Subject: Inspection drones for our framework tender, 200 a year

Good morning,

I buy equipment for a group of municipal power and water utilities. Our inspectors look at bridge undersides, pipe galleries and masts, and today they hire lifts for it. We want a compact 7-inch pusher quadcopter with a fixed forward camera and a live picture. The tender covers 200 craft a year.

It must carry a 0.2 kg sensor on top, looking up, and give it 15 W and a data line. With that sensor we need 15 minutes in the air with a fifth of the charge left. Without it, the craft should weigh 1.05 kg ready to fly. It must hold its place where there is no satellite signal, and come down under control if the radio link drops.

Our stores hold 22.2 V chargers with XT60 and balance plugs, 7-inch propellers with a 5 mm bore, and motors with four M3 holes on a 19 mm circle. Each rotor can pull 13 N, and the frame must stand that. Inspectors travel by air, so a battery must stay under 100 Wh. They change it in the field without tools. The off switch must cut the motors directly and lie at least 30 mm from any propeller.

The craft travels assembled, antennas on, in our cases: 480 x 420 x 85 mm clear inside. It flies in dry weather from 0 to 35 °C and lands on concrete.

Price weighs most in our scoring. We aim at 1,900 euros each, and because the framework is renewed yearly, we can carry no more than 5,000 euros of tooling in all.

We know you as a small builder of flying craft with two fitters, and that your shop cannot machine carbon laminate. Please offer on that basis.

Kind regards,
Equipment purchasing, joint municipal utilities

## Design

## What the rotors must lift

I budget 1.4 kg at take-off with the sensor: 1.4 × 9.81 = 13.7 N, or 3.4 N a rotor. The frame's load case is 13 N upward at any motor, or at all four.

Heights below are from the arms' top face. The feet stand at -56 mm.

## Four discs and a body in one case

The blades sweep 177 mm. I put the motors 126 mm out and 99 mm fore and aft of the centre. That leaves 252 - 177 = 75 mm between discs side by side and 198 - 177 = 21 mm fore and aft. Over blades and antennas the craft measures 429 x 378 mm. The body is 87 mm wide at its waist, between the front and rear discs, and narrows toward nose and battery door.

| Choice | Taken | Alternative | Why it loses |
|---|---|---|---|
| Arms | fixed | folding | 429 x 378 mm already fits the case; a hinge would sit where the arm bends most |
| Frame | four arms between two plates | one routed cross | a bent arm would scrap the whole frame |
| Frame material | aluminium | carbon laminate | would save about 95 g, but the shop cannot machine it |
| Battery | six cells in one flat layer, in the belly | two layers of three | 73 + 22 = 95 mm tall; the case has 85 |
| Shell | powder-printed nylon | injection moulded | moulds for three large shells would pass 5,000 euros |

The top stays free for the sensor. Its saddle sits on two shoulder screws beside the craft's centre.

## Arms that carry 13 N

Each arm is 4 mm 7075-T6, clamped between two 2 mm plates of 6061-T6.

- **At the plates' edge:** the lever is 80 mm and the arm 19 mm wide. 13 × 80 / (19 × 4² / 6) = 21 MPa.
- **Beside the weight-saving window:** about 9 mm of width is left at the narrowest place, 116 mm from the motor. Even with no help from the plates, that gives 13 × 116 / (9 × 4² / 6) = 63 MPa.
- **Tip movement:** 13 × 80³ / (3 × 71,000 × 95) = 0.33 mm with a rigid root.
- **Across the centreline:** two rotors give 2 × 13 × 126 = 3,280 N mm. The plates' mid-planes lie 6 mm apart, so each plate carries 546 N. The top plate's two 8 x 2 mm bars see 17 MPa.

7075-T6 yields near 500 MPa and stands about 160 MPa in fatigue; even doubled at a window's corner, 63 MPa makes 126 MPa. Stiffness matters more. With about 70 g at the tip, the arm rings near 120 Hz. Hover is near 170 Hz, so every run-up passes through that resonance.

## Direct drive and the current limit

The propeller sits on the motor shaft, with no reducer. At 13 N a rotor turns at 20,000 rpm and needs 0.15 N m, which is the motor's rating; its peak is 0.28 N m. A motor of 1,300 rpm/V gives 60 / (2π × 1,300) = 0.0073 N m/A, so 0.15 N m takes about 20 A. The shaft runs in two 4 x 9 x 4 mm ball bearings. Thrust pushes the bell toward the arm, and the lower bearing takes it.

At that point a rotor takes 0.15 × 2,094 = 314 W. At 75% motor efficiency, four would draw 4 × 314 / 0.75 / 22.2 = 75 A from the battery. The battery gives 45 A steadily and 60 A for 10 s, so the flight controller limits the sum to 60 A. I estimate 40 N in all at that limit, 2.9 times the take-off weight. The controller must also count the seconds above 45 A, and after 10 s in one flight drop the limit to 45 A until landing; this isn't in the model yet. Without that clock the cells could overheat, or their protection board could stop all four rotors in the air; 40 × 0.75^(2/3) = 33 N is still 2.4 times the take-off weight.

## A battery of 99.9 Wh

Six 21700 cells give 22.2 V × 4.5 Ah = 99.9 Wh, just under the 100 Wh allowed. Scaled down from the 13 N point, hovering at 1.4 kg takes 0.039 N m at 10,200 rpm, 42 W a rotor. At 75% motor efficiency, with 9 W for electronics and 15 W for the sensor, that is about 248 W or 11.2 A. Four fifths of the charge then lasts about 19 minutes.

The pack slides in from the tail on four rails. A pocket with 0.25 mm of play gathers its head before the plug engages. The XT60 socket floats 0.35 mm each way, so the pocket takes the shaking and the contacts do not. A foam pad on the door, squeezed from 4 to 2.9 mm, holds the pack forward.

## Heat goes into the frame

Aluminium costs mass but carries heat. The 6 W video transmitter sits on the main plate through a 33 x 33 x 0.5 mm pad: 6 × 0.0005 / (3 × 0.00109) = 0.9 K. The power board hangs under the plate against two soft pads. At 22 x 8 mm each and 5 mm thick, their resistance together is 2.4 K/W. For an estimated 13 W at 45 A, that is 31 K. The arms, in the rotors' inflow, are the heat sink.

## Looking down without touching down

A flow and range sensor looks through a glass in the belly. It hangs from the frame on two legs that end 0.7 mm above the hull's floor; its lenses stand 1.1 mm above the glass. A landing that bends the belly up meets the legs first.

## What the shop makes

| Piece | Material | Process | What it asks of the shape |
|---|---|---|---|
| Main plate, top plate | 6061-T6, 2 mm | drilled and routed | flat; window corners of 2.5 mm radius; steel press nuts for threads |
| Arm, 4 | 7075-T6, 4 mm | drilled and routed | flat, so that it turns over for the other hand |
| Cover, nose cowl, hull, battery door | PA12 | powder printing | walls about 1.6 mm; open insides to clear powder |
| Three brackets, four wire guides | PA12 | powder printing | seats for brass inserts in two of the brackets |
| Power board, flight controller | FR4 | etched, machine-placed | mounting holes on a 30.5 mm square |
| Battery pad | foam | cut from sheet | rectangle with rounded corners |

Motors, propellers, battery, camera, radios, sensor, connectors and fasteners are bought.

## Wires clear of the blades

Three 18 AWG wires run along the underside of each arm. The blade tips pass below the arm's root, so a guide grips the wires there. Two 12 AWG leads join the battery socket to the power board. Power wires are soldered on the board's open underside; signal leads have keyed plugs. The off switch works transistors in the battery's return, with no processor between.

## Building and servicing

1. Press in the nuts, then bolt the arms between the plates.
2. Fit the power board and motors, solder the phase wires, then add the wire guides.
3. Hang the socket bracket and solder its leads. Fit the flight controller, radios, camera and tail bracket.
4. Raise the bare hull, which carries no lead. Add the cowl, antennas and cover.
5. Fit the propellers, then the battery and its door.

The door hangs on two lugs and closes with one captive thumb screw. A new motor needs the shell off and three soldered joints.

## Check against the brief

| Target | Verdict |
|---|---|
| 1.05 kg without sensor | **Missed: about 1.19 kg.** Battery 450, motors 199, propellers and nuts 26, frame 224, printed pieces about 130, the rest about 160 g. Six 18650 cells of 3 Ah would save about 130 g, still miss at 1.06 kg, and leave only about 15 minutes in the air, so I ask the buyer: may it weigh 1.19 kg? |
| Case 480 x 420 x 85 mm | Met: 429 x 378 x 73 mm |
| 0.2 kg sensor on top | To be tested: an estimated 40 N of thrust for 10 s, then 33 N, against 13.7 N |
| 15 W and data for it | To be tested: at 18 V, cells nearly empty, 15 W takes 0.83 A through a 1 A fuse; serial line in the same socket |
| 15 minutes, a fifth left | To be tested; about 19 worked out |
| 13 N a rotor | Met for a steady pull: at most 63 MPa in the arm, which yields near 500, and 17 MPa in the plates' bars, which yield near 240; resonance is still to be measured |
| Motor, propeller and charger fits | Met: four M3 holes on a 19 mm circle, 5 mm shaft, 22.2 V pack with XT60 and balance socket |
| Battery under 100 Wh | Met, with almost no margin: 99.9 Wh as rated |
| Battery change without tools | Met: one thumb screw and a pull loop |
| Off switch cuts the motors directly, 30 mm from propellers | Met: no processor between; about 40 mm |
| Hold without satellites, controlled descent | To be tested |
| 0 to 35 °C, dry | To be tested; the transmitter on the ground is the hard case |
| Landing on concrete | To be tested |
| 1,900 euros, 5,000 of tooling | Not costed; printed shells, routed plate and bought motors serve it, but parts, tooling and hours must be priced before we offer |
| 200 a year, two fitters | Not shown: about four craft a week, so the first builds must be timed |
| Forward camera, live picture | To be tested: camera and transmitter are fitted |

I see four weak spots. The blade tips pass the shell at only about 4 mm, which needs a test with flexing blades. A strike could drop the craft on someone, so the arms must grow if that test brings the tips near the shell; the case has 51 mm of width to spare, but longer arms weigh more and ring lower. The arms' resonance lies below hover speed, near 7,200 rpm. The shaking there must be measured on the stand; if it is strong, the controller must keep the rotors above that speed in flight. The centre of mass lies an estimated 4 mm aft, so in hover a rear rotor lifts 3.4 × 103 / 99 = 3.5 N of its 13 N. Motors and vents are open, so the craft must stay out of rain.

The model below has neither longer arms nor lighter cells. I release no craft for flight until the current clock works and the blades and arms have passed their tests on a stand; the weight waits for the buyer's answer.

design.py (build123d, millimetres) builds the pieces and their assembly, and ends with product, the parts list, where each made piece names the folder of its shop programs. Its other words: bodies: what moves as one, the first standing still; joins: how the copies of a body hold; joints: a tree, each at 0 in the pose drawn; cables: drawn only; order: each copy with the way it comes from, and how far; show: about six seconds of the product at work; yearly: how many are made in a year; spec: the ratings, loads, sizes and flows of such a product; turn: leaves its place by turning; drives: what moves each axis; tools: tool points with their payload; balances: it walks, flies, swims or balances. Part 1 of 3:

FILE: design.py
"""Seven-inch pusher quadcopter for inspection: x to its left, y aft, z up. Heights are from the arms' top face."""

import functools
import math

from build123d import *


BELLY = -53
FEET, FOOT_SIZE = [(s * x, y) for x, y in ((21, -47), (15, 50)) for s in (-1, 1)], (10, 3)  # rubber, under the belly
FLOOR = BELLY - FOOT_SIZE[1]
QUADRANTS = [(-1, -1), (1, -1), (1, 1), (-1, 1)]  # front right, front left, rear left, rear right
SIDES = (-1, 1)
M3_CLEAR, M2_CLEAR = 3.2, 2.2
M3_LOOSE, M2_LOOSE = 3.5, 2.5  # in printed pieces
PRESS_NUT_HOLE, INSERT_HOLE, SMALL_INSERT_HOLE, INSERT_DEPTH, SMALL_INSERT_DEPTH = 4.2, 4, 3, 6, 4.2
BOSS_D, SMALL_BOSS_D, HEAD_ROOM, HEAD_SEAT, FOOT_T, FOOT_R, LEAD_IN = 8, 6.4, 6.2, 2, 2.5, 4.5, 0.4
SCREW_BOSS_D, COUNTERSINK, M3_NUT, NUT_DRIVER_D, M3_WASHER = HEAD_ROOM + 3.2, 6.72, (5.5, 2.4), 8.4, (7, 0.5)
PRESS_NUT_D, PRESS_NUT_T, PRESS_NUT_SHANK = 5.56, 1.5, 1.5  # broaching nut M3

# Arms: u runs along the arm from the craft's centre, v across it; a corner is (u, v, radius)
ARM_ANGLE, ARM_T = 35, 4
MOTOR_UV, ROOT_BOLT_UV = (160, 9), (73, 2.5)
INNER_BOLT_UV = (33, 2.5)
MOTOR_PCD, PAD_HOLE = 19, 7.5
ARM_EDGE, STUB_END, STUB_EDGE, STUB_FLARE = -8, 80, 11, (60, 16.6)
PAD_EDGE, PAD_CORNER, PAD_TIP, PAD_R = 26, 171.5, 177, 4
ARM_OUTLINE = [(PAD_CORNER, PAD_EDGE, 0), (150, PAD_EDGE, 4), (138.5, 8.6, 4), (STUB_END, STUB_EDGE, 6), (*STUB_FLARE, 3), (44, 11, 6),
               (26, 9, 2), (26, -3, 2), (32, ARM_EDGE, 4), (PAD_CORNER, ARM_EDGE, 0)]
ARM_WINDOW, WINDOW_R = [(38, -3.5), (67, -3.5), (67, 10), (57, 10), (38, 5)], 2.5  # between the plates

# Centre frame: the arms lie between two plates
PLATE_T = 2
DECK, MAIN_TOP, MAIN_UNDER = PLATE_T, -ARM_T, -ARM_T - PLATE_T
STACK = 30.5  # the usual M3 board pattern
STACK_AT = [(sx * STACK / 2, sy * STACK / 2) for sx, sy in QUADRANTS]
SHOULDER_SCREWS = [(s * 34.5, 0) for s in SIDES]  # they hold the cover, and a payload's saddle over it
COWL_SCREWS = [(s * 19, -37) for s in SIDES]
HULL_SCREWS = [(s * x, y) for s in SIDES for x, y in ((35, -55), (33.5, 58))]
CAMERA_FOOT_SCREWS = [(s * 6.5, -83) for s in SIDES]
SOCKET_FOOT_SCREWS = [(s * 9.5, -68) for s in SIDES]
ANTENNA_FOOT_SCREWS = [(s * 10, 90) for s in SIDES]
TAIL_SCREWS = [(s * 15.5, 104.3) for s in SIDES]
TONGUE_END, PLATE_END, VIDEO_AT = -89, 95.5, (0, 68)
CENTRE_WINDOW, END_WINDOWS = [(6, -15), (15, -6), (15, 6), (6, 15)], [[(11, -23), (26, -37), (26, -46)], [(11, 23), (22, 33)]]  # left halves
SIDE_WINDOW_X, SIDE_WINDOW_ENDS, SIDE_WINDOW_L = 20.5, (35, 29.5), 17  # in the main and the top plate
HARNESS_HOLE, RISER_HOLE = (0, 43), (-19, -57)  # where leads pass the main plate
CABLE_HOLES = [HARNESS_HOLE, RISER_HOLE]
CABLE_HOLE_D, CABLE_BORE, CABLE_LIP = 12, 9, (15, 1.5)  # rubber grommet

# Shell
WALL, GAP, SEAM, EDGE_R = 1.6, 0.3, MAIN_UNDER, 0.8
BEAM, BEAM_AT, BEAM_FALL = 43.3, -20, 0.00033  # half width at the seam, where it is widest, and its taper
EAVE, COVER_FRONT, STEP_Y, TAIL_END, TAIL_UNDER = 5, -49.4, 76, 113.3, -17
# y, height of the crown, half width and height of the top panel's edge
ROOF = [(-52, 15.3, 19.9, 15.2), (-20, 16, 18.6, 15.7), (12, 16.5, 16.6, 16), (44, 16.4, 14.6, 15.6), (78, 15.3, 12.6, 14.3), (116, 12.1, 12.4, 11.7)]
# A facet is three points on the left side; it is mirrored to the right
LIP = [(19.6, -38.9, 15.4), (0, -38.9, 15.4), (42.4, COVER_FRONT, 4.9)]
TAIL_FACET = [(36, 103.7, 3), (14.4, 113.2, 11.6), (36, 104.2, -16)]
SPINE_WALL = [(24.9, -4.6, 12), (14.6, 113, 11.6), (27.6, -3, 6.3)]
SHOULDER = [[(27.6, -3, 6.4), (19.5, 87, 6.2), (42.2, -14, 4.7)], SPINE_WALL, [(24.6, -5, 11.8), (28, -3.4, 6.3), (42.2, -14.6, 4.8)]]
STEP_FACET = [(39.1, STEP_Y, 4.5), (19.5, 86.8, 6.3), (39.1, STEP_Y - 0.5, SEAM)]
TAIL_SHOULDER = [[(36, 104, 2.6), (18, 110, 3.8), (37.4, STEP_Y, 2.9)], SPINE_WALL, STEP_FACET]
TAIL_SIDE = [(36, 104, 2.6), (37.5, STEP_Y, 2.9), (36.8, 104, SEAM)]
TAIL_BILGE = [(36.8, 104, SEAM), (38.3, STEP_Y, SEAM), (35.8, 104, TAIL_UNDER)]
# Sunken panels: y, floor height at its edge, half width of the floor; then each slot's two ends
SPINE_PANEL = [(96, 10.3, 6.2), (76, 12.2, 7.9), (55, 13.7, 9.5), (34, 14.8, 10.9), (8, 16.6, 12.4)]
SPINE_SLOTS = [(92, 76), (71.5, 55.2), (51, 34.4)]
NOSE_PANEL = [(-54.8, 8.3, 8.5), (-66, 8.5, 8.5), (-78, 8.6, 8.1), (-90, 8.7, 7.5), (-104, 9, 6.6)]
NOSE_SLOTS = [(-58, -66), (-70.3, -78), (-82.5, -90)]
PANEL_CROWN, SLOT_W, SLOT_IN = 1, 3.2, 1.2
# y, height of the crown, the top's edge (x, z), the shoulder (x, z)
NOSE = [(-40, 12.4, 16.8, 10, 31, 2), (-54, 12.1, 16.7, 9.9, 29, 0.3), (-68, 11.6, 16.2, 9.6, 26.9, -1), (-82, 10.8, 15.1, 9, 24.7, -1.8),
        (-96, 9.4, 13.6, 8.1, 22.5, -2.5), (-110, 7.8, 11.9, 6.9, 20.3, -3.2), (-125, 5.6, 9.7, 5, 17.9, -4)]
NOSE_LEAN, NOSE_FOOT, NOSE_BACK = 0.1, -42, -41
BROW, BROW_R = [(10, -122.5, 4.7), (0, -122.6, 5.4)], 0.7  # the bead over the nose's face: its end and its middle
FACE_AT, FACE_TILT = (0, -119.6, -10.4), 12  # the nose's face looks a little down
NOSE_UNDER = [[(20, -116, -27.1), (0, -116, -27.1), (20, -113, -29.7)], [(20, -113, -29.7), (0, -113, -29.7), (20, -92.4, -35.3)]]
LENS_RECESS, RECESS_FLOOR, RECESS_DEPTH, LENS_HOLE = [(10.4, 11.3), (18.2, -21)], [(7.6, 9.7), (15, -21)], 2, 16.8
RECESS_SLOT = [(11, -3.8), (13.2, -3.8), (15.6, -14.3), (13.4, -14.3)]
RECESS_RAMP = [(-122, -21), (-114, -25.6), (-101, -33.2), (-122, -33.2)]
JOWL_BACK, JOWL_TOP, COWL_TUCK = -30, 7.9, 37.2
CHEEK = [(42, -63, 4.9), (42.4, -75.3, -19.7), (17.9, -75.9, 8.4)]
CHEEK_TOP = [(42.3, -49, 4.9), (42.3, -63, 4.9), (17.9, -76, 8.3)]
CHEEK_CORNER = (40, -72, -21)
JOWL = [CHEEK, CHEEK_TOP, [(BEAM, -63, SEAM), (BEAM, -30, SEAM), (42.3, -63, 4.9)], [(42.3, -63, SEAM), (BEAM, -30, SEAM), (39.4, -38, -41)],
        [CHEEK_CORNER, (18.3, -83.3, -52.5), (30.6, -49, BELLY)], [(40, -38.3, -40.8), (30.6, -49, BELLY), (37.5, JOWL_BACK, -41)],
        [(20, -92.2, -37.4), (0, -92.2, -37.4), (18, -83.3, -52.5)]]
CHEEK_DECK, CHEEK_DECK_DEPTH = [(0, -30), (37.6, -30), (38.2, -62.3), (10, -77.6), (0, -77.6)], 1.1
COWL_SEAM = [(-63.3, SEAM), (-72.3, -21), (-89.4, -38), (-81.6, -51.2)]  # the hull's lip runs under the chin
# y, the bilge (x, z), half width of the belly
HULL = [(-34, 37.6, -40, 25.5), (0, 37.3, -39.3, 24), (38, 36.3, -38.6, 22.5), (78, 34.6, -38.2, 21)]
WINDOW_Y, WINDOW_Z, CREASE = (-26, 50), (-24, -40), -18.5
MOUTH_Y, MOUTH_GROOVES, GROOVE = 66, (61.7, 63.8), (0.9, 0.5)  # two grooves ring the hull ahead of the door
DOOR_FLANGE, DOOR_END, DOOR_TAPER = 3, 87, 0.28  # its flanks draw in, away from the blade tips
DOOR_DOME = [(6, 0.6), (3.2, 1.2), (1.2, 2.5), (0, 4.5)]  # distance from its end, and how far it is drawn in
LUG_PITCH, LUG_SIZE, LUG_BACK, LUG_PLAY = 28, (10, 3), 84, 0.8  # the door hangs on two lugs in the tail's floor
KNOB_D, KNOB_T, THUMB_L, RING_CORD, RING_SEAT = 10, 4, 16, 1.5, (6.9, 1.15)  # its thumb screw, and the O-ring 3 x 1.5 that brakes it
DOOR_SCREW, DOOR_BORE, KEEPER = [(0, -47.6)], (3.8, 3), (6, 0.8)  # the screw tilts in a short bore, and a washer on its shank keeps it there
KEEL_W, KEEL_END, KEEL_FUNNEL = 10, 77, 1.5  # it brings the screw's insert under the lugs, where the door's swing runs along the screw
TAB_L, TAB_H = 20, 2.5
CHIN_SCREWS, CHIN_JOINT = [(s * 12, -46.5) for s in SIDES], -81.4  # (x, z), and the y where cowl and hull meet

# Motor 2807: depths from its mounting face
BELL_D, BELL_RIM, BELL_SEAM, BELL_EDGE, BELL_NOSE = 33.6, -5, -14.6, -16.8, -20.5
BASE_D, BASE_T, TUBE_D, TUBE_END = 26, 4, 11.5, -14
LEAD_SLEEVE, LEAD_SLEEVE_END, LEAD_ANGLE = (10, 4), 25, 24  # the leads swing toward the arm's middle
STATOR_D, STATOR_TOP, STATOR_STACK, TEETH = 28, -6, 7, 12
POLES, AIR_GAP, RING_BORE = 14, 0.2, 31.6
BEARING, BEARING_RACE, BEARING_AT = (4, 9, 4), 5.6, (-6, TUBE_END)  # size 684
SHAFT_D, SHAFT_END = 5, -35

# Propeller 7 x 3.5 (the pitch at three quarters of the radius): radius, then offset and height of the leading and of the trailing edge, and thickness
HUB_D, HUB_T, NUT_AF, NUT_T = 13, 7, 7, 5
BLADE = [(3, 4.2, 1.1, -4.2, -0.8, 3.2), (13, 6.9, 2.2, -6.2, -0.8, 2.4), (24, 9, 3.5, -8.5, -0.4, 2), (36, 9.6, 4.2, -8.9, -0.2, 1.7), (50, 9.1, 4.3, -8.4, 0, 1.5),
         (64, 7.7, 3.5, -7.7, 0.1, 1.3), (76, 5.5, 2.4, -7.1, 0.1, 1.1), (84, 3.1, 1.4, -6.6, 0.1, 0.9), (88.3, -1, 0.7, -6, 0.1, 0.7)]
AEROFOIL, TRAILING_EDGE, CAMBER = [(0.04, 0.5), (0.14, 0.85), (0.33, 1), (0.66, 0.68), (1, 0)], 0.3, 0.035  # share of the chord and of the thickness
BLADE_ANGLES = (-46.5, 45, -48, 57)

# Wire guide under each stub
GUIDE_U, GUIDE_W, GUIDE_UNDER, GUIDE_NUT = (65, 85), 16.8, -11.6, -9.2
PHASE_D, PHASE_GRIP, PHASE_LANES = 2, 1.7, (-6.05, -3.95, 3.95)  # 18 AWG, from the root bolt's line

# Antennas on SMA bulkhead sockets, 1/4-36
ANTENNAS = [(s * 26, -6.7) for s in SIDES]  # x, z
ANTENNA_Y, ANTENNA_L, ANTENNA_D, ANTENNA_HOLE = 103, 87, (9.4, 8.2), 10
SMA_D, SMA_HOLE, SMA_AF, SMA_NUT_T, SMA_THREAD, SMA_WALL = 6.35, 6.6, 8, 2, 5, (96, 99)

# Camera: depths behind the nose's face
LENS_D, GLASS_D, LENS_FRONT = 14.6, 11.6, -2.8
CAMERA_W, CAMERA_BODY, CAMERA_HOLES, CAMERA_TAPPED = 19, (-14, -26), (-17, -23), 3.5
BRACKET_T, BRACKET_BACK, BRACKET_UNDER, FORK_W = 2.4, -89.3, -10, CAMERA_W + GAP

# Battery: six 21700 cells, three abreast and two long, behind a head for its protection board and plugs; it slides in from the tail onto its XT60 socket
PACK_Y, PACK_Z, CELL_PITCH, PACK_T, PACK_PLAY = (-64.5, 79.5), -31, 21.6, 22.4, 0.4
HEAD_SIZE, HEAD_L, HEAD_Z, HEAD_R = (42, 19), 15, -30, 5
PACK_FRONT = PACK_Y[0] - HEAD_L
BALANCE_SOCKET, BALANCE_Z = (18.4, 4.4, 6), -35  # JST-XH, 7 ways, for the charger
LOOP_SIZE, LOOP_Z, RIBBON_T = (40, 2.2, 10), -26, 0.5  # a ribbon to pull it by, folded flat
PAD_SIZE, PAD_Z, PAD_RIB_PITCH, FOAM_R = (40, 8, 4), -36, 9, 2
PAD_SEAT = PACK_Y[1] + 0.725 * PAD_SIZE[2]  # the pad is squeezed by a good quarter
FRAMES_Y, RIBS_Y, RAIL_X, RAIL_EDGES, RAIL_T = (-29, 54), (-58, 12), 18, WINDOW_Z, 1.3  # four rails lie round the outer cells, clear of the windows
RAMP_L, RAMP = 10, 1.3  # they flare at the mouth
POCKET_L, POCKET_WALL, POCKET_PLAY, FUNNEL = 12, 1.8, 0.25, (3, 1)  # gathers the head before the plug meets its socket
BULKHEAD_Y, XT60_Z = (PACK_FRONT - 6.5, PACK_FRONT), -26
XT60, XT60_PITCH, XT60_FLANGE_T, XT60_NOSE, XT60_BACK = (16, 8.2), 25, 2.5, 7, 5
XT60_PINS, XT60_PIN_D = [(s * 3.6, 0) for s in SIDES], 3.5
SOCKET_SCREWS, FLOAT_SHOULDER = [(s * XT60_PITCH / 2, XT60_Z) for s in SIDES], (2.5, XT60_FLANGE_T + 0.5)  # the socket floats 0.35 each way on two shoulder screws, which leave its flange free

# Boards and modules
SPACER_D, SPACER_L, SLEEVE_D, SLEEVE_L, TUBE_CHAMFER = 6, 5, 4.5, 8, 0.2
BOARD_T, GROMMET_D, GROMMET_SEAT = 1.6, 8, 6
SLEEVE_FLANGE = (7, 0.5)
GROMMET_Z = DECK + SLEEVE_FLANGE[1]
POWER_BOARD, POWER_MIDDLE, FLIGHT_BOARD, BOARD_R = (64, 83), -4.5, (42, 56), 3
POWER_Z, FLIGHT_Z = MAIN_UNDER - SPACER_L - BOARD_T, GROMMET_Z + (SLEEVE_L - BOARD_T) / 2
GAP_PAD, GAP_PADS = (22, 8, 6), [(0, s * 19) for s in SIDES]  # squeezed between the power board and the main plate's two cross bars
PHASE_PAD_X, PHASE_PAD_Y, LEAD_PAD = 29.5, (6.5, 18.3, 30.1), (16, -41)  # the wires lie on the board's open underside
FLIGHT_PLUGS, FLOW_PLUG_X = (-15, -5.5, 5.5, 15.5), -11  # service port, video, power board and receiver aft; flow sensor ahead
POWER_PLUGS = (-10.5, 0, 10.5)  # power switch, flight controller and payload
PHASE_HOLE, LEAD_HOLE, CAPACITOR_HOLE, LEAD_D = 1.6, 2.8, 1, 4.2  # plated holes, and the 12 AWG lead
CAPACITOR, CAPACITOR_Y, CAPACITOR_PITCH, CAPACITOR_HOLE_Y, CAPACITOR_PAD = (10, 25), -48, 5, -43, (8, 18, 3)
CAPACITOR_DROP, CAPACITOR_SLEEVE = 1, 1.4  # its leads run in sleeves, clear of the board
VIDEO_SIZE, VIDEO_PITCH, VIDEO_TAPPED, THERMAL_PAD_T = (33, 33, 11), 25.5, 4.5, 0.5
RECEIVER_AT, RECEIVER_SIZE, TAPE_T = (24.5, 60), (11, 18, 3.5), 1
FLOW_Y, FLOW_PITCH, FLOW_Z, MODULE_T, FLOW_EYES = -59, 20, -46.5, 1.2, (-3.5, 3.5)  # it hangs from the frame, and looks through the belly
FLOW_SCREWS, FLOW_GLASS, FLOW_OPENING = [(s * FLOW_PITCH / 2, FLOW_Y) for s in SIDES], (20, 0.8), 14
TAIL_MODULE, TAIL_PITCH, TAIL_MODULE_Y = (20, 6), 15, 105  # three small boards behind the tail's face
PORT_Z, SWITCH_Z, PAYLOAD_Z = 1.5, SEAM, -12.2
TAIL_OPENINGS = [(PORT_Z, 13, 7.2), (SWITCH_Z, 8, 3.8), (PAYLOAD_Z, 11, 5.6)]  # z, width and height
TAIL_MODULE_H, SWITCH_BODY, SWITCH_KNOB, GH_SOCKET = 5.2, (10.5, 5.6), (3, 5.5, 2), (8.25, 4.25)  # the knob: across, long, and off the middle; JST-GH, 4 ways
USB_SHELL, USB_MOUTH, USB_TONGUE = (8.94, 3.16), (8.34, 2.56, 6.2), (6.69, 0.7, 4.45)  # USB Type-C receptacle
PORT_Y = TAIL_MODULE_Y + TAIL_MODULE_H - USB_MOUTH[2]  # its board stands further in, so that the cover passes its mouth
TAIL_MODULE_SCREWS = [([(s * TAIL_PITCH / 2, z) for s in SIDES], y) for z, y in ((PORT_Z, PORT_Y), (SWITCH_Z, TAIL_MODULE_Y), (PAYLOAD_Z, TAIL_MODULE_Y))]


def polar(u, v, sx=1, sy=1):
    """A point of an arm in the craft's plan."""
    c, s = math.cos(math.radians(ARM_ANGLE)), math.sin(math.radians(ARM_ANGLE))
    return sx * (u * c - v * s), sy * (u * s + v * c)


def beam(y):
    return BEAM - BEAM_FALL * (y - BEAM_AT) ** 2


def between(rows, y, column):
    """A size of a table at y, between its rows."""
    a, b = min(zip(rows, rows[1:]), key=lambda pair: abs(pair[0][0] - y) + abs(pair[1][0] - y))
    return a[column] + (b[column] - a[column]) * (y - a[0]) / (b[0] - a[0])


def both(half):
    """The corners of a symmetric outline from those of its left half."""
    return [*half, *((-c[0], *c[1:]) for c in reversed(half) if c[0])]


def outline(corners, inset=0.0):
    """A sketch through corners (x, y) or (x, y, radius), its sides moved in by inset."""
    points = [Vector(c[:2]) for c in corners]
    turn = math.copysign(1, sum(a.cross(b).Z for a, b in zip(points, points[1:] + points[:1])))
    bends = []
    for k, (p, c) in enumerate(zip(points, corners)):
        a, b = (p - points[k - 1]).normalized(), (points[(k + 1) % len(points)] - p).normalized()
        p += Vector(0, 0, turn).cross(a + b) * (inset / (1 + a.dot(b)))
        r = max(c[2] - inset * math.copysign(1, turn * a.cross(b).Z), 0.4) if c[2:] and c[2] else 0
        run = r * a.cross(b).length / (1 + a.dot(b))
        bends.append((p - a * run, p + b * run, a, r))
    with BuildSketch() as sketch:
        with BuildLine():
            for k, (start, end, heading, r) in enumerate(bends):
                Line(bends[k - 1][1], start)
                if r:
                    TangentArc(start, end, tangent=heading)
        make_face()
    face = sketch.face()
    return face if face.normal_at().Z > 0 else -face


def across(y):
    """The plane across the craft at y, with x and z as its axes."""
    return Plane.XZ.offset(-y)


def crown(height, x, z):
    """The corner whose rounding gives an arc of that height between (-x, z) and (x, z)."""
    peak = z + 1.7 * (height - z)
    return 0, peak, 0.8 * x * math.hypot(x, peak - z) / (peak - z)


def facet(points, inside):
    """The plane through three points that looks away from a point inside."""
    a, b, c = map(Vector, points)
    normal = (b - a).cross(c - a).normalized()
    return Plane(a, z_dir=normal if normal.dot(a - Vector(inside)) > 0 else -normal)


def trimmed(solid, facets, inside, inset=0.0, sides=SIDES):
    """What is left of a solid behind the facets, on both sides of the craft."""
    with BuildPart() as part:
        add(solid)
        for points in facets:
            for side in sides if all(p[0] for p in points) else (1,):
                plane = facet([(side * x, y, z) for x, y, z in points], (side * inside[0], *inside[1:]))
                split(bisect_by=plane.offset(-inset), keep=Keep.BOTTOM)
    return part.part


def block(x0, x1, y0, y1, z0, z1):
    return Solid.make_box(x1 - x0, y1 - y0, z1 - z0, Plane((x0, y0, z0)))


def paired(solid):
    return [solid, solid.mirror(Plane.YZ)]


def prism(corners, plane, depth, inset=0.0):
    return Solid.extrude(plane * outline(corners, inset), plane.z_dir * depth)


def lofted(sections, ruled=False):
    return Solid.make_loft([s.outer_wire() for s in sections], ruled)


FACE = Plane(FACE_AT, x_dir=(1, 0, 0), z_dir=(0, -math.cos(math.radians(FACE_TILT)), -math.sin(math.radians(FACE_TILT))))
MIN_Z, MAX_Z = (Align.CENTER, Align.CENTER, Align.MIN), (Align.CENTER, Align.CENTER, Align.MAX)


# The skin: each body gives its outside, or with a wall the room inside it

def panel(rows, grow=0.0):
    """A sunken panel with a crowned floor and flared walls; its deep end slopes."""
    (y0, z0, _), way = rows[0], math.copysign(1, rows[0][0] - rows[1][0])
    rows = [(y0 + way * 9, between(rows, y0 + way * 9, 1), between(rows, y0 + way * 9, 2)), *rows[1:]]
    trough = lofted([across(y) * outline(both([crown(z + PANEL_CROWN, x, z), (x, z), (x + 6.6, z + 6)]), -grow) for y, z, x in rows])
    run = 1.9 if way > 0 else 1.2
    end = [[(5, y0, z0 + 0.6), (0, y0, z0 + 0.6), (5, y0 + way * 2 * run, z0 + 2.6)]]
    x, y = between(rows, y0, 2), y0 - way * 0.8
    corner = [[(x - 1.4, y, z0), (x + 0.4, y - way * 1.6, z0), (x + 0.6, y + way * 2 * run, z0 + 2.2)]]
    return trimmed(trough, end + corner, (0, rows[2][0], z0 + 4), -grow)


def panel_slots(rows, slots):
    """The vents in a panel's two walls."""
    cuts = []
    for ends in slots:
        foot = [(between(rows, y, 2) - SLOT_IN, y) for y in ends]
        cuts += paired(prism([*foot, *((x + SLOT_W, y) for x, y in reversed(foot))], Plane.XY.offset(between(rows, ends[0], 1) - 4), 12))
    return cuts


@functools.cache
def roof(wall=0.0):
    sections = [across(y) * outline(both([crown(top, x, z), (x, z, 8), (beam(y) - 1, EAVE, EDGE_R), (beam(y) + 0.4, SEAM - 4.5)]), wall) for y, top, x, z in ROOF]
    with BuildPart() as body:
        add(trimmed(lofted(sections) & block(-50, 50, -60, TAIL_END - wall, -20, 30), [TAIL_FACET], (0, 0, 0), wall))
        room = block(8, 60, -30, 125, -20, 30)
        for facets, inside in ((SHOULDER, (35, 40, 15)), (TAIL_SHOULDER, (35, 100, 15)), ([TAIL_SIDE, STEP_FACET], (50, 100, 0))):
            add(paired(trimmed(room, facets, inside, -wall, (1,))), mode=Mode.SUBTRACT)
        add(panel(SPINE_PANEL, wall), mode=Mode.SUBTRACT)
    return body.part


def lens_recess(grow=0.0):
    """The sunken field round the lens, which runs out under the nose."""
    mouth = [(x + (x - f) / 2, v + (v - w) / 2) for (x, v), (f, w) in zip(LENS_RECESS, RECESS_FLOOR)]
    field = lofted([FACE.offset(depth) * outline(both([(*top, 3.5), foot]), -grow) for depth, (top, foot) in ((RECESS_DEPTH / 2, mouth), (-RECESS_DEPTH - grow, RECESS_FLOOR))])
    half = RECESS_FLOOR[1][0] + 1 + grow
    return [field, prism(RECESS_RAMP, Plane.YZ.offset(-half), 2 * half, -grow)]


@functools.cache
def nose(wall=0.0):
    sections = [across(y) * outline(both([crown(top, x, z), (x, z, 2.5), (sx, sz, 2.5), (sx + NOSE_LEAN * (sz - NOSE_FOOT), NOSE_FOOT)]), wall) for y, top, x, z, sx, sz in NOSE]
    with BuildPart() as body:
        add(trimmed(lofted(sections), NOSE_UNDER, (0, -100, 0), wall))
        split(bisect_by=FACE.offset(-wall), keep=Keep.BOTTOM)
        if not wall:
            fillet(body.faces().filter_by(GeomType.PLANE).sort_by(Axis.Y)[0].edges(), 0.6)
        add(lens_recess(wall), mode=Mode.SUBTRACT)
        add(panel(NOSE_PANEL, wall), mode=Mode.SUBTRACT)
        add(block(-50, 50, -70 + wall, -30, -60, -12), mode=Mode.SUBTRACT)
        add(block(-50, 50, -86 + wall, -30, -60, -30), mode=Mode.SUBTRACT)
    return body.part


@functools.cache
def jowl(wall=0.0):
    """Cheeks and chin."""
    with BuildPart() as body:
        add(trimmed(block(-50, 50, -110, JOWL_BACK - wall, BELLY + wall, JOWL_TOP - wall), JOWL, (0, -50, -20), wall))
        if not wall:
            fillet([e for e in body.edges() if e.center().Y < JOWL_BACK - 0.5 and abs(e.center().Z - SEAM) > 0.1 and e.center().Z < 7], EDGE_R)
        floor = facet(CHEEK_TOP, (0, -50, -20)).offset(-CHEEK_DECK_DEPTH - wall)
        deck = prism([(x or -1, y + 5 * (y > -40)) for x, y in CHEEK_DECK], Plane.XY, 15, -wall).split(floor, Keep.TOP)
        add(paired(deck), mode=Mode.SUBTRACT)
    return body.part


def hull_section(y, inset=0.0, top=SEAM + 4):
    x, z, belly = (between(HULL, y, k) for k in (1, 2, 3))
    flank = lambda h: beam(y) - 0.3 * (y < -25) + 0.08 * (h - SEAM)
    return across(y) * outline(both([(flank(top), top), (flank(CREASE), CREASE, 2.4), (x, z, 10), (belly, BELLY, 4)]), inset)


@functools.cache
def tub(wall=0.0):
    """The hull behind the jowl, with the tail's underside."""
    with BuildPart() as body:
        add(lofted([hull_section(row[0], wall) for row in HULL]) & block(-50, 50, JOWL_BACK - 1 - 2 * wall, STEP_Y - wall, -60, 5))
        add(block(-50, 50, MOUTH_Y - wall, 90, TAIL_UNDER if wall else -60, TAIL_UNDER + wall), mode=Mode.SUBTRACT)
        add(trimmed(block(-50, 50, MOUTH_Y + 2, TAIL_END - wall, TAIL_UNDER + wall, SEAM + 2), [TAIL_BILGE, TAIL_FACET], (0, 90, -10), wall))
    return body.part


def cowl_side(inset):
    """All that lies ahead of the seam between cowl and hull."""
    return prism([(-140, 30), (0, 30), (0, SEAM), *COWL_SEAM, (-140, COWL_SEAM[-1][1])], Plane.YZ.offset(-60), 120, inset)


def on_level(points, z, flip=False):
    """Places at one height, looking up or down."""
    return [Pos(x, y, z) * Rot(180 * flip, 0, 0) for x, y in points]


def on_station(points, y, way):
    """Places across the craft, looking aft (1) or forward (-1)."""
    return [Pos(x, y, z) * Rot(-90 * way, 0, 0) for x, z in points]


def led_in(d, depth):
    """A hole with a lead-in."""
    return CounterSinkHole(d / 2, d / 2 + LEAD_IN, depth, 90)


def turned(profile):
    """A solid about z from corners (r, z) or (r, z, radius)."""
    return Solid.revolve(Plane.XZ * outline(profile), 360, Axis.Z)


def stub(sx, sy):
    """The corners of one stub, from the flank outward and back."""
    return [(*polar(u, v, sx, sy), r) for u, v, r in ((42.5, ARM_EDGE, 3), (STUB_END, ARM_EDGE, 1.5), (STUB_END, STUB_EDGE, 1.5), (*STUB_FLARE, 2))]


def on_arms(uv):
    return [polar(*uv, sx, sy) for sx, sy in QUADRANTS]


def bay_section(y, grow=0.0):
    """The battery's way; the pack lies on its floor."""
    with BuildSketch(across(y)) as section:
        with Locations((0, PACK_Z + PACK_PLAY)):
            SlotCenterToCenter(2 * CELL_PITCH, PACK_T + 2 * (PACK_PLAY + grow))
    return section.sketch.face()


def head_section(y, grow=0.0):
    with BuildSketch(across(y)) as section:
        with Locations((0, HEAD_Z)):
            RectangleRounded(*(size + 2 * grow for size in HEAD_SIZE), HEAD_R + grow)
    return section.sketch.face()


def window(corners):
    return outline([(*corner, WINDOW_R) for corner in corners])


def side_windows(end):
    return [window([(s * x, y * SIDE_WINDOW_L / 2) for x, y in ((SIDE_WINDOW_X, -1), (end, -1), (end, 1), (SIDE_WINDOW_X, 1))]) for s in SIDES]


def tail_openings():
    """For the service port, the power switch and the payload socket."""
    return [prism(both([(w / 2, z + h / 2, 1.2), (w / 2, z - h / 2, 1.2)]), across(TAIL_END + 1), 1 + WALL + GAP) for z, w, h in TAIL_OPENINGS]


# Frame

def make_arm():
    with BuildPart() as arm:
        with BuildSketch() as plan:
            add(outline(ARM_OUTLINE))
            with BuildLine():
                ThreePointArc((PAD_CORNER, ARM_EDGE), (PAD_TIP, MOTOR_UV[1]), (PAD_CORNER, PAD_EDGE))
                Line((PAD_CORNER, PAD_EDGE), (PAD_CORNER, ARM_EDGE))
            make_face()
            fillet(plan.vertices().filter_by_position(Axis.X, PAD_CORNER - 0.1, PAD_CORNER + 0.1), PAD_R)
            add(window(ARM_WINDOW), mode=Mode.SUBTRACT)
        extrude(amount=ARM_T / 2, both=True)
        with Locations(MOTOR_UV):
            Hole(PAD_HOLE / 2)
            with PolarLocations(MOTOR_PCD / 2, 4, 45):
                Hole(M3_CLEAR / 2)
        with Locations(ROOT_BOLT_UV, INNER_BOLT_UV):
            Hole(M3_CLEAR / 2)
    return arm.part


def make_main_plate():
    """Carries the arms, the power board, the camera, the radios and the hull, and leads the video transmitter's heat into the arms."""
    edge = [(12, TONGUE_END, 3), (14.5, -70, 6), (39, -60, 4), *reversed(stub(1, -1)), *stub(1, 1)[:-1], (37.5, 47.3, 2), (37.5, 63, 4), (30, 72, 4), (18, 76, 4), (18, PLATE_END, 3)]
    with BuildPart() as plate:
        with BuildSketch():
            add(outline(both(edge)))
            add([*(window(both(half)) for half in (CENTRE_WINDOW, *END_WINDOWS)), *side_windows(SIDE_WINDOW_ENDS[0])], mode=Mode.SUBTRACT)
        extrude(amount=PLATE_T)
        with Locations(*HULL_SCREWS, *CAMERA_FOOT_SCREWS, *SOCKET_FOOT_SCREWS):
            Hole(M3_CLEAR / 2)
        with Locations(*CABLE_HOLES):
            Hole(CABLE_HOLE_D / 2)
        with Locations(*on_arms(ROOT_BOLT_UV), *on_arms(INNER_BOLT_UV), *STACK_AT, *ANTENNA_FOOT_SCREWS):
            Hole(PRESS_NUT_HOLE / 2)
        with Locations(VIDEO_AT), GridLocations(VIDEO_PITCH, VIDEO_PITCH, 2, 2):
            Hole(M2_CLEAR / 2)
    return plate.part


def make_top_plate():
    """Clamps the arms' roots, and carries the flight controller, the cowl and the cover."""
    edge = [(11, -23, 4), (14, -42.5, 4), *reversed(stub(1, -1)), *stub(1, 1), (28, 35, 6), (14, 23, 6)]
    with BuildPart() as plate:
        with BuildSketch():
            add(outline(both(edge)))
            add([window(both(CENTRE_WINDOW)), *side_windows(SIDE_WINDOW_ENDS[1])], mode=Mode.SUBTRACT)
        extrude(amount=PLATE_T)
        with Locations(*on_arms(ROOT_BOLT_UV), *on_arms(INNER_BOLT_UV)):
            Hole(M3_CLEAR / 2)
        with Locations(*STACK_AT, *SHOULDER_SCREWS, *COWL_SCREWS):
            Hole(PRESS_NUT_HOLE / 2)
    return plate.part


def make_wire_guide():
    """Hooks over the stub's end, leads the phase wires past the root bolt and grips them; it takes none of the arm's clamping force."""
    u0, u1, end = (u - ROOT_BOLT_UV[0] for u in (*GUIDE_U, STUB_END + GAP))
    section = both([(GUIDE_W / 2, MAIN_TOP - GAP), (GUIDE_W / 2, GUIDE_NUT + 0.2, 2), (4.2, GUIDE_UNDER, 3)])
    side = [(u0, 0), (u0, GUIDE_NUT + 1, 3), (-4.6, GUIDE_UNDER - 0.1, 5), (4.6, GUIDE_UNDER - 0.1, 5), (u1, MAIN_TOP - 1), (u1, 0)]
    with BuildPart() as guide:
        extrude(Plane.YZ.offset(u0) * outline(section), u1 - u0)
        extrude(Plane.XZ * outline(side), GUIDE_W, both=True, mode=Mode.INTERSECT)
        add(block(u0, end, -GUIDE_W, GUIDE_W, MAIN_UNDER, 0), mode=Mode.SUBTRACT)
        with BuildSketch(Plane.XY.offset(MAIN_UNDER - PHASE_D - 0.3)):  # two channels
            with GridLocations(0, -PHASE_LANES[0] - PHASE_LANES[1], 1, 2):
                Rectangle(2 * (u1 - u0), PHASE_LANES[1] - PHASE_LANES[0] + PHASE_D + GAP)
        extrude(amount=-GUIDE_NUT, mode=Mode.SUBTRACT)
        with Locations((u0 + 2.5, 0, MAIN_UNDER - PHASE_GRIP)):  # a rib pinches the wires' silicone
            Box(1.5, GUIDE_W - 1.4, 0.8, align=MAX_Z)
        with Locations((0, 0, MAIN_UNDER)):  # the web under the guide's nut bears on the press nut
            CounterBoreHole(M3_LOOSE / 2, PRESS_NUT_D / 2 + GAP, PRESS_NUT_T, MAIN_UNDER - GUIDE_UNDER)
        with Locations((0, 0, GUIDE_NUT)):
            Cylinder(NUT_DRIVER_D / 2, M3_NUT[1], align=MAX_Z, mode=Mode.SUBTRACT)
    return guide.part


# Shell

def make_cover():
    with BuildPart() as cover:
        add(roof())
        add(roof(WALL), mode=Mode.SUBTRACT)
        split(bisect_by=Plane.XY.offset(SEAM + GAP / 2), keep=Keep.TOP)
        split(bisect_by=across(COVER_FRONT), keep=Keep.BOTTOM)
        split(bisect_by=facet(LIP, (0, 0, 0)), keep=Keep.BOTTOM)
        add(panel_slots(SPINE_PANEL, SPINE_SLOTS), mode=Mode.SUBTRACT)
        for sx, sy in QUADRANTS:  # the stubs' openings; the front ones run out at the corner
            more = 3 * (sy < 0)
            way = [polar(u, v, sx, sy) for u, v in ((36, ARM_EDGE), (STUB_END, ARM_EDGE), (STUB_END, STUB_EDGE + more), (STUB_FLARE[0], STUB_FLARE[1] + more))]
            extrude(Plane.XY.offset(SEAM) * outline(way, -GAP), DECK + GAP - SEAM, mode=Mode.SUBTRACT)
        with Locations(*on_station(ANTENNAS, TAIL_END, 1)):
            Hole(ANTENNA_HOLE / 2, TAIL_END - SMA_WALL[1])
        with Locations(*on_level(SHOULDER_SCREWS, DECK)):
            Cylinder(SCREW_BOSS_D / 2, EAVE - DECK - 0.4, align=MIN_Z)
        with Locations(*on_level(SHOULDER_SCREWS, EAVE)):
            Cylinder((COUNTERSINK + GAP) / 2, EAVE, align=MIN_Z, mode=Mode.SUBTRACT)
            CounterSinkHole(M3_LOOSE / 2, COUNTERSINK / 2, EAVE, 90)
        with Locations(*on_level(TAIL_SCREWS, SEAM)):  # two bosses run up into the spine's wall and roof
            bosses = Cylinder(BOSS_D / 2, ROOF[-1][1] - SEAM, align=MIN_Z, mode=Mode.PRIVATE)
        add([boss & roof(WALL / 2) for boss in bosses.solids()])
        with Locations(*on_level(TAIL_SCREWS, SEAM, True)):
            led_in(INSERT_HOLE, INSERT_DEPTH)
        add(tail_openings(), mode=Mode.SUBTRACT)
    return cover.part


def make_nose_cowl():
    with BuildPart() as cowl:
        add([nose(), jowl()])
        add([nose(WALL), jowl(WALL)], mode=Mode.SUBTRACT)
        add(cowl_side(GAP / 2), mode=Mode.INTERSECT)
        split(bisect_by=across(NOSE_BACK), keep=Keep.TOP)
        add(paired(block(COWL_TUCK, 50, COVER_FRONT - GAP, 0, -20, 30)), mode=Mode.SUBTRACT)
        add(panel_slots(NOSE_PANEL, NOSE_SLOTS), mode=Mode.SUBTRACT)
        add(paired(prism(RECESS_SLOT, FACE.offset(1), -7)), mode=Mode.SUBTRACT)
        with Locations(FACE):
            Hole(LENS_HOLE / 2, RECESS_DEPTH + 2 * WALL)
        with BuildLine():
            brow = ThreePointArc(*both(BROW))
        with BuildSketch(Plane(brow @ 0, z_dir=brow % 0)):
            Circle(BROW_R)
        sweep()
        x, y = COWL_SCREWS[1]  # lugs that lie on the top plate
        root = COVER_FRONT + 1.4
        add(paired(prism([(x - FOOT_R, y + FOOT_R, 4), (x + FOOT_R, y + FOOT_R, 4), (x + FOOT_R + 2, root), (x - FOOT_R, root)], Plane.XY.offset(DECK), FOOT_T)))
        add(paired(block(x + 2, x + 5, root, NOSE_BACK - 0.5, DECK + 1, 5.8)))
        with Locations(*on_level(COWL_SCREWS, DECK + FOOT_T)):
            Hole(M3_LOOSE / 2, FOOT_T)
        with Locations(*on_station(CHIN_SCREWS, CHIN_JOINT, -1)):
            bosses = Cylinder(SCREW_BOSS_D / 2 - 0.5, 10, align=MIN_Z, mode=Mode.PRIVATE)
        x, z = CHIN_SCREWS[1]  # a rib runs from each boss up the chin
        ribs = paired(prism([(CHIN_JOINT - 1, z), (CHIN_JOINT - 1, z + 4), (CHIN_JOINT - 12, z + 13), (CHIN_JOINT - 16, z + 13), (CHIN_JOINT - 16, z)], Plane.YZ.offset(x - 1.5), 3))
        add([solid & jowl(WALL / 2) for solid in (*bosses.solids(), *ribs)])
        with Locations(*on_station(CHIN_SCREWS, CHIN_JOINT - HEAD_SEAT, -1)):
            Cylinder(HEAD_ROOM / 2, 8, align=MIN_Z, mode=Mode.SUBTRACT)
            Hole(M3_LOOSE / 2, HEAD_SEAT)
    return cowl.part


def battery_rails():
    """Four curved rails, open between them so that the hull rises past all that hangs from the frame."""
    stations = ((PACK_Y[0] + 1, 0), (MOUTH_Y - RAMP_L, 0), (MOUTH_Y, RAMP))
    with BuildPart() as rails:
        loft([bay_section(y, RAIL_T + flare / 2) for y, flare in stations], ruled=True)
        for y in RIBS_Y:
            add(block(-50, 50, y, y + RAIL_T, BELLY, TAIL_UNDER) & (jowl(WALL / 2) if y < JOWL_BACK else tub(WALL / 2)))
        add([block(-RAIL_X, RAIL_X, -80, 80, BELLY, 0), block(-50, 50, -80, 80, *reversed(RAIL_EDGES))], mode=Mode.SUBTRACT)
        for y in FRAMES_Y:
            extrude(hull_section(y, WALL / 2, TAIL_UNDER + 3).split(Plane.XY.offset(TAIL_UNDER), Keep.BOTTOM), WALL, dir=(0, 1, 0))
        loft([bay_section(y, flare) for y, flare in stations], ruled=True, mode=Mode.SUBTRACT)
        for y in FRAMES_Y:  # no edge faces the pack
            lead_in = lofted([bay_section(y + LEAD_IN), bay_section(y + WALL, 2 * LEAD_IN)])
            add(lead_in - paired(block(RAIL_X, 50, -80, 80, RAIL_EDGES[0], 0)) - paired(block(RAIL_X, 50, -80, 80, BELLY, RAIL_EDGES[1])), mode=Mode.SUBTRACT)
    return rails.part


def make_hull():
    """A bare shell: no lead or socket is fixed to it."""
    floor, parting, r = BELLY + WALL / 2, SEAM - GAP / 2, BOSS_D / 2
    with BuildPart() as hull:
        add([jowl(), tub()])
        add([jowl(WALL), tub(WALL)], mode=Mode.SUBTRACT)
        add([cowl_side(-GAP / 2), block(-50, 50, -10, 120, parting, 30)], mode=Mode.SUBTRACT)
        with BuildSketch(Plane.YZ):  # a window in each flank
            with Locations((sum(WINDOW_Y) / 2, sum(WINDOW_Z) / 2)):
                RectangleRounded(WINDOW_Y[1] - WINDOW_Y[0], WINDOW_Z[0] - WINDOW_Z[1], 1.5)
        extrude(amount=BEAM, both=True, mode=Mode.SUBTRACT)
        for y in MOUTH_GROOVES:
            band = block(-50, 50, y - GROOVE[0] / 2, y + GROOVE[0] / 2, FLOOR, CREASE - 1)
            add(band - Solid.extrude(hull_section(y, GROOVE[1]).moved(Pos(0, -1, 0)), (0, 2, 0)), mode=Mode.SUBTRACT)
        add(battery_rails())
        # Bosses for the cowl, the main plate and the cover
        with Locations(*on_station(CHIN_SCREWS, CHIN_JOINT, -1)):
            Cylinder(r, INSERT_DEPTH + 1, align=MAX_Z)
        x, z = CHIN_SCREWS[1]
        add(paired(prism([(CHIN_JOINT + 1, floor), (CHIN_JOINT + 1, z), (CHIN_JOINT + INSERT_DEPTH + 1, z), (CHIN_JOINT + INSERT_DEPTH + 5, floor)], Plane.YZ.offset(x - 3), 6)))
        with Locations(*on_station(CHIN_SCREWS, CHIN_JOINT, -1)):
            led_in(INSERT_HOLE, INSERT_DEPTH)
        for x, y in HULL_SCREWS[2:]:
            boss = prism([(x - r, y - r, r - 0.1), (BEAM, y - r), (BEAM, y + r), (x - r, y + r, r - 0.1)], Plane.XY.offset(parting), -INSERT_DEPTH - 2)
            add(paired(boss & (jowl(WALL / 2) if y < JOWL_BACK else tub(WALL / 2))))
        with Locations(*on_level(HULL_SCREWS, SEAM)):
            Cylinder(r - GAP, 1, align=MAX_Z)
            led_in(INSERT_HOLE, INSERT_DEPTH)
        with Locations(*on_level(TAIL_SCREWS, TAIL_UNDER + WALL / 2)):
            Cylinder(SCREW_BOSS_D / 2, SEAM - TAIL_UNDER - WALL / 2, align=MIN_Z)
        with Locations(*on_level(TAIL_SCREWS, TAIL_UNDER, True)):
            CounterBoreHole(M3_LOOSE / 2, HEAD_ROOM / 2, SEAM - HEAD_SEAT - TAIL_UNDER, SEAM - TAIL_UNDER)
        # The keel and the slots that hold the door
        top = PACK_Z - PACK_T / 2 - 2 * GAP
        keel = [(MOUTH_Y - 1, BELLY), (KEEL_END, BELLY), (KEEL_END, top - LEAD_IN), (KEEL_END - 3, top), (MOUTH_Y + 2, top), (FRAMES_Y[1] + 2, floor), (MOUTH_Y - 1, floor)]
        extrude(Plane.YZ * outline(keel), KEEL_W / 2, both=True)
        with Locations(*on_station(DOOR_SCREW, KEEL_END, 1)):
            CounterSinkHole(INSERT_HOLE / 2, INSERT_HOLE / 2 + KEEL_FUNNEL, KEEL_FUNNEL + INSERT_DEPTH, 90)
        with BuildSketch(Plane.XY.offset(TAIL_UNDER)):
            with Locations((0, LUG_BACK)), GridLocations(LUG_PITCH, 0, 2, 1):
                Rectangle(LUG_SIZE[0] + 2 * GAP, LUG_SIZE[1] + LUG_PLAY, align=(Align.CENTER, Align.MAX))
        extrude(amount=2 * WALL, mode=Mode.SUBTRACT)
        with Locations(*on_level([(0, FLOW_Y)], BELLY, True)):  # the flow sensor's glass sits outside: a landing lifts the sensor by its legs, not by its lenses
            CounterBoreHole(FLOW_OPENING / 2, FLOW_GLASS[0] / 2 + GAP, FLOW_GLASS[1], WALL)
        # Tabs locate the cover's skirts; notches pass the wires and the antennas
        x, top = beam(0) - WALL - 0.5, SEAM + TAB_H
        tab = [(x + 1, SEAM - 4), (x + 1, parting), (x, parting), (x, top - 0.5), (x - 0.5, top), (x - 1.3, top), (x - 1.3, SEAM - 2)]
        add(paired(prism(tab, across(TAB_L / 2), TAB_L)))
        v0, v1 = (ROOT_BOLT_UV[1] + v for v in (PHASE_LANES[0] - 0.8 * PHASE_D, PHASE_LANES[2] + 0.8 * PHASE_D))
        for sx, sy in QUADRANTS:
            way = [polar(u, v, sx, sy) for u, v in ((42, v0), (66, v0), (66, v1), (42, v1))]
            extrude(Plane.XY.offset(SEAM) * outline(way), -PHASE_D - 1.4, mode=Mode.SUBTRACT)
        with Locations(*on_station(ANTENNAS, TAIL_END, 1)):
            Hole(ANTENNA_HOLE / 2, TAIL_END - SMA_WALL[1])
        add(tail_openings(), mode=Mode.SUBTRACT)
    return hull.part


def door_section(y, inset=0.0):
    x, z, belly = (between(HULL, y, k) for k in (1, 2, 3))
    shoulder = beam(y) - 0.9 - DOOR_TAPER * max(min(y, DOOR_END - DOOR_DOME[0][0]) - MOUTH_Y - DOOR_FLANGE, 0)
    return across(y) * outline(both([(shoulder, TAIL_UNDER - GAP, 1), (x, z, 10), (belly, BELLY, 4)]), inset)

def make_battery_door():
    """A scoop under the tail: two lugs hook its top into the hull, and a captive thumb screw draws its foot home against the pad."""
    face, flange, half = MOUTH_Y + GAP, MOUTH_Y + DOOR_FLANGE, CELL_PITCH + PACK_T / 2 + PACK_PLAY + 0.1
    with BuildPart() as door:
        loft([door_section(face), door_section(flange)])
        loft([door_section(flange, 0.3), *(door_section(DOOR_END - y, inset) for y, inset in DOOR_DOME)], ruled=True)
        room = [(face - 1, WALL), (flange, WALL + 0.2), (DOOR_END - 6, WALL + 0.5), (DOOR_END - 3.6, WALL + 1.1), (DOOR_END - WALL, 4.4)]
        loft([door_section(y, inset) for y, inset in room], ruled=True, mode=Mode.SUBTRACT)
        # Open over the battery and round the keel
        add(block(-half, half, MOUTH_Y, PACK_Y[1] + 2 * PACK_PLAY, PACK_Z - 4, TAIL_UNDER), mode=Mode.SUBTRACT)
        add(block(-KEEL_W / 2 - 2 * GAP, KEEL_W / 2 + 2 * GAP, MOUTH_Y, KEEL_END, FLOOR, PACK_Z), mode=Mode.SUBTRACT)
        with BuildSketch(Plane.XY.offset(TAIL_UNDER - WALL - 2 * GAP)):
            with Locations((0, LUG_BACK)), GridLocations(LUG_PITCH, 0, 2, 1):
                Rectangle(*LUG_SIZE, align=(Align.CENTER, Align.MAX))
        extrude(amount=2 * (WALL + GAP + LEAD_IN))
        chamfer(door.edges().group_by(Axis.Z)[-1], LEAD_IN)
        with BuildSketch(across(PAD_SEAT)):  # ribs behind the pad
            with Locations((0, PAD_Z)), GridLocations(PAD_RIB_PITCH, 0, 5, 1):
                Rectangle(2, PAD_SIZE[1])
        extrude(amount=PAD_SEAT - DOOR_END + 1)
        with Locations(*on_station(DOOR_SCREW, DOOR_END, 1)):
            Cylinder(KNOB_D / 2, DOOR_END - KEEL_END, align=MAX_Z)
            CounterBoreHole(DOOR_BORE[0] / 2, RING_SEAT[0] / 2, RING_SEAT[1], DOOR_BORE[1])
        with Locations(*on_station(DOOR_SCREW, KEEL_END, -1)):  # the keeper's room to travel
            Cylinder(KEEPER[0] / 2 + 2 * GAP, DOOR_END - DOOR_BORE[1] - KEEL_END, align=MAX_Z, mode=Mode.SUBTRACT)
    return door.part


def make_battery_pad():
    with BuildPart() as pad:
        with BuildSketch():
            RectangleRounded(*PAD_SIZE[:2], FOAM_R)
        extrude(amount=PAD_SIZE[2])
    return pad.part


def make_camera_bracket():
    """A fork on the main plate's tongue."""
    half, back, top = FORK_W / 2 + BRACKET_T, BRACKET_BACK - BRACKET_T, MAIN_TOP + FOOT_T
    front = [FACE.from_local_coords((0, v, CAMERA_BODY[0] + 0.5)) for v in (5, -5)]
    cheek = [*((p.Y, p.Z, 2) for p in front), (BRACKET_BACK, BRACKET_UNDER), (BRACKET_BACK, MAIN_TOP), (BRACKET_BACK + 6, MAIN_TOP), (BRACKET_BACK + 6, top), (BRACKET_BACK, 1, 2)]
    with BuildPart() as bracket:
        extrude(Plane.YZ.offset(FORK_W / 2) * outline(cheek), BRACKET_T)
        chamfer(bracket.faces().sort_by(Axis.X)[0].edges().sort_by(Axis.Y)[0], LEAD_IN)
        mirror(about=Plane.YZ)
        add(block(-FORK_W / 2, FORK_W / 2, back, BRACKET_BACK, BRACKET_UNDER, top))
        extrude(Plane.XY.offset(MAIN_TOP) * outline(both([(half, back), (half, CAMERA_FOOT_SCREWS[0][1] + FOOT_R, 3)])), FOOT_T)
        with Locations(*on_level(CAMERA_FOOT_SCREWS, top)):
            Hole(M3_LOOSE / 2)
        with Locations(*[Plane(FACE.from_local_coords((0, 0, depth)), z_dir=(1, 0, 0)) for depth in CAMERA_HOLES]):
            Hole(M2_LOOSE / 2)
    return bracket.part


def make_socket_bracket():
    """Hangs under the main plate's tongue with the battery's socket and the flow sensor; its pocket gathers the pack's head and takes its shaking."""
    mouth, grow, r = PACK_FRONT + POCKET_L, POCKET_PLAY + POCKET_WALL, BOSS_D / 2
    roof, under = (HEAD_Z + s * (HEAD_SIZE[1] / 2 + grow) for s in (1, -1))
    (x0, y0), (x1, y1), sole = CAMERA_FOOT_SCREWS[1], SOCKET_FOOT_SCREWS[1], FLOW_Z - SMALL_INSERT_DEPTH
    with BuildPart() as bracket:
        extrude(head_section(mouth, grow), POCKET_L + POCKET_WALL)
        add(prism(both([(XT60_PITCH / 2 + 4, roof, 2), (XT60_PITCH / 2 + 4, XT60_Z - 7, 2)]), across(BULKHEAD_Y[1]), BULKHEAD_Y[1] - BULKHEAD_Y[0]))
        add(paired(prism([(x0 - 1.2, y0 - 1), (x0 + 1.2, y0 - 1), (x1 + 1.2, y1), (x1 - 1.2, y1)], Plane.XY.offset(roof - 1), MAIN_UNDER - roof + 1)))
        with Locations(*on_level([*CAMERA_FOOT_SCREWS, *SOCKET_FOOT_SCREWS], MAIN_UNDER)):
            Cylinder(r, INSERT_DEPTH + 1, align=MAX_Z)
            led_in(INSERT_HOLE, INSERT_DEPTH)
        # Two legs reach under the pack
        x, heel = FLOW_PITCH / 2, mouth - 4
        leg = [(heel, under + 1), (mouth - 0.5, under + 1), (mouth - 0.5, FLOW_Z), (FLOW_Y, FLOW_Z), (FLOW_Y, sole), (heel + 3, sole), (heel, FLOW_Z)]
        add(paired(prism(leg, Plane.YZ.offset(x - 2), 4)))
        with Locations(*on_level(FLOW_SCREWS, FLOW_Z)):
            Cylinder(SMALL_BOSS_D / 2, SMALL_INSERT_DEPTH, align=MAX_Z)
            led_in(SMALL_INSERT_HOLE, SMALL_INSERT_DEPTH)
        loft([head_section(PACK_FRONT, POCKET_PLAY), head_section(mouth - FUNNEL[0], POCKET_PLAY), head_section(mouth, POCKET_PLAY + FUNNEL[1])], ruled=True, mode=Mode.SUBTRACT)
        add(block(-CAPACITOR[0] / 2, CAPACITOR[0] / 2, CAPACITOR_Y - CAPACITOR[1] - 1, mouth, HEAD_Z, roof), mode=Mode.SUBTRACT)
        with BuildSketch(across(BULKHEAD_Y[1])):
            with Locations((0, XT60_Z)):
                Rectangle(XT60[0] + 4 * GAP, XT60[1] + 4 * GAP)
        extrude(amount=BULKHEAD_Y[1] - BULKHEAD_Y[0], mode=Mode.SUBTRACT)
        with Locations(*on_station(SOCKET_SCREWS, BULKHEAD_Y[0], -1)):
            led_in(SMALL_INSERT_HOLE, SMALL_INSERT_DEPTH)
    return bracket.part


def make_antenna_bracket():
    """A bar across the tail for the two sockets, with two posts for the switch and the ports."""
    (x, z), (y0, y1), (foot_x, foot_y), rim = ANTENNAS[1], SMA_WALL, ANTENNA_FOOT_SCREWS[1], 6
    inner, outer, low = (TAIL_PITCH - 5.6) / 2, (TAIL_PITCH + 5.6) / 2, PAYLOAD_Z - 2.8
    with BuildPart() as bracket:
        with BuildSketch(across(y1)):
            with Locations((0, z)):
                RectangleRounded(2 * (x + rim), 2 * rim, 1.5)
        extrude(amount=y1 - y0)
        extrude(Plane.XY.offset(MAIN_TOP) * outline(both([(foot_x + 5, foot_y - FOOT_R, 3), (foot_x + 8, y0)])), FOOT_T)
        add(paired(block(inner, outer, y1 - 1, PORT_Y, low, PORT_Z + 2.8)))
        add(paired(block(inner, outer, PORT_Y, TAIL_MODULE_Y, low, SWITCH_Z + TAIL_MODULE[1] / 2)))
        add(block(-inner, inner, y0, y1, low, MAIN_UNDER), mode=Mode.SUBTRACT)  # the leads' way
        with Locations(*[place for pair, y in TAIL_MODULE_SCREWS for place in on_station(pair, y, 1)]):
            led_in(SMALL_INSERT_HOLE, SMALL_INSERT_DEPTH)
        with Locations(*on_level(ANTENNA_FOOT_SCREWS, MAIN_TOP)):
            Hole(M3_LOOSE / 2, FOOT_T)
        with Locations(*on_station(ANTENNAS, y0, -1)):
            led_in(SMA_HOLE, y1 - y0)
            rib = rim - (SMA_AF + GAP) / 2  # ribs keep each socket's hexagon from turning
            with GridLocations(0, 2 * rim - rib, 1, 2):
                Box(SMA_AF, rib, WALL, align=MIN_Z)
    return bracket.part


# Bought: propellers

def blade_section(row, hand):
    """A cambered aerofoil with a round nose."""
    r, ly, lz, ty, tz, thick = row
    camber = lambda f: Vector(r, hand * (ly + (ty - ly) * f), lz + (tz - lz) * f + 4 * CAMBER * (ly - ty) * f * (1 - f))
    upper, lower = ([camber(f) + Vector(0, 0, s * (TRAILING_EDGE * f + (thick - TRAILING_EDGE * f) * k) / 2) for f, k in AEROFOIL] for s in (1, -1))
    steps = [0, *(math.sqrt(f) for f, _ in AEROFOIL)]
    skin = Edge.make_spline([*upper[::-1], camber(0), *lower], parameters=[*(-t for t in steps[:0:-1]), *steps])
    return Wire([skin, Edge.make_line(lower[-1], upper[-1])])


def blade(hand):
    return Solid.make_loft([blade_section(row, hand) for row in BLADE])


def propeller(hand):
    r, h = HUB_D / 2, HUB_T / 2
    with BuildPart() as part:
        add(turned([(0, h), (r - 0.3, h), (r, 1.4), (r, -1.2), (r - 1.2, -h), (0, -h)]))
        with PolarLocations(0, 2):
            add(blade(hand))
        Hole(SHAFT_D / 2 + 0.05)
    return part.part


def make_propeller_ccw():
    return propeller(1)


def make_propeller_cw():
    return propeller(-1)


# Boards and their mounts

def make_power_board():
    with BuildPart() as board:
        with BuildSketch(), Locations((0, POWER_MIDDLE)):
            RectangleRounded(*POWER_BOARD, BOARD_R)
        extrude(amount=BOARD_T)
        with Locations(*STACK_AT):
            Hole(M3_CLEAR / 2)
        with Locations(*[(s * CAPACITOR_PITCH / 2, CAPACITOR_HOLE_Y) for s in SIDES]):
            Hole(CAPACITOR_HOLE / 2)
        with Locations(*[(sx * PHASE_PAD_X, sy * y) for sx, sy in QUADRANTS for y in PHASE_PAD_Y]):
            Hole(PHASE_HOLE / 2)
        with Locations(*[(s * LEAD_PAD[0], LEAD_PAD[1]) for s in SIDES]):
            Hole(LEAD_HOLE / 2)
    return board.part


def make_flight_controller():
    with BuildPart() as board:
        with BuildSketch():
            RectangleRounded(*FLIGHT_BOARD, BOARD_R)
        extrude(amount=BOARD_T)
        with Locations(*STACK_AT):
            Hole(GROMMET_SEAT / 2)
    return board.part


def tube(d, length):
    with BuildPart() as part:
        Cylinder(d / 2, length, align=MIN_Z)
        chamfer(part.edges().filter_by(GeomType.CIRCLE), TUBE_CHAMFER)
        Hole(M3_CLEAR / 2)
    return part.part


def make_board_spacer():
    return tube(SPACER_D, SPACER_L)


def make_grommet_sleeve():
    """The screw clamps this sleeve, so that it squeezes the grommet by a tenth and no more; its flange spans the press nut's hole."""
    d, thickness = SLEEVE_FLANGE
    with BuildPart() as sleeve:
        add(tube(SLEEVE_D, thickness + SLEEVE_L))
        Cylinder(d / 2, thickness, align=MIN_Z)
        Hole(M3_CLEAR / 2)
    return sleeve.part


def make_gap_pad():
    with BuildPart() as pad:
        Box(*GAP_PAD, align=MAX_Z)
    return pad.part
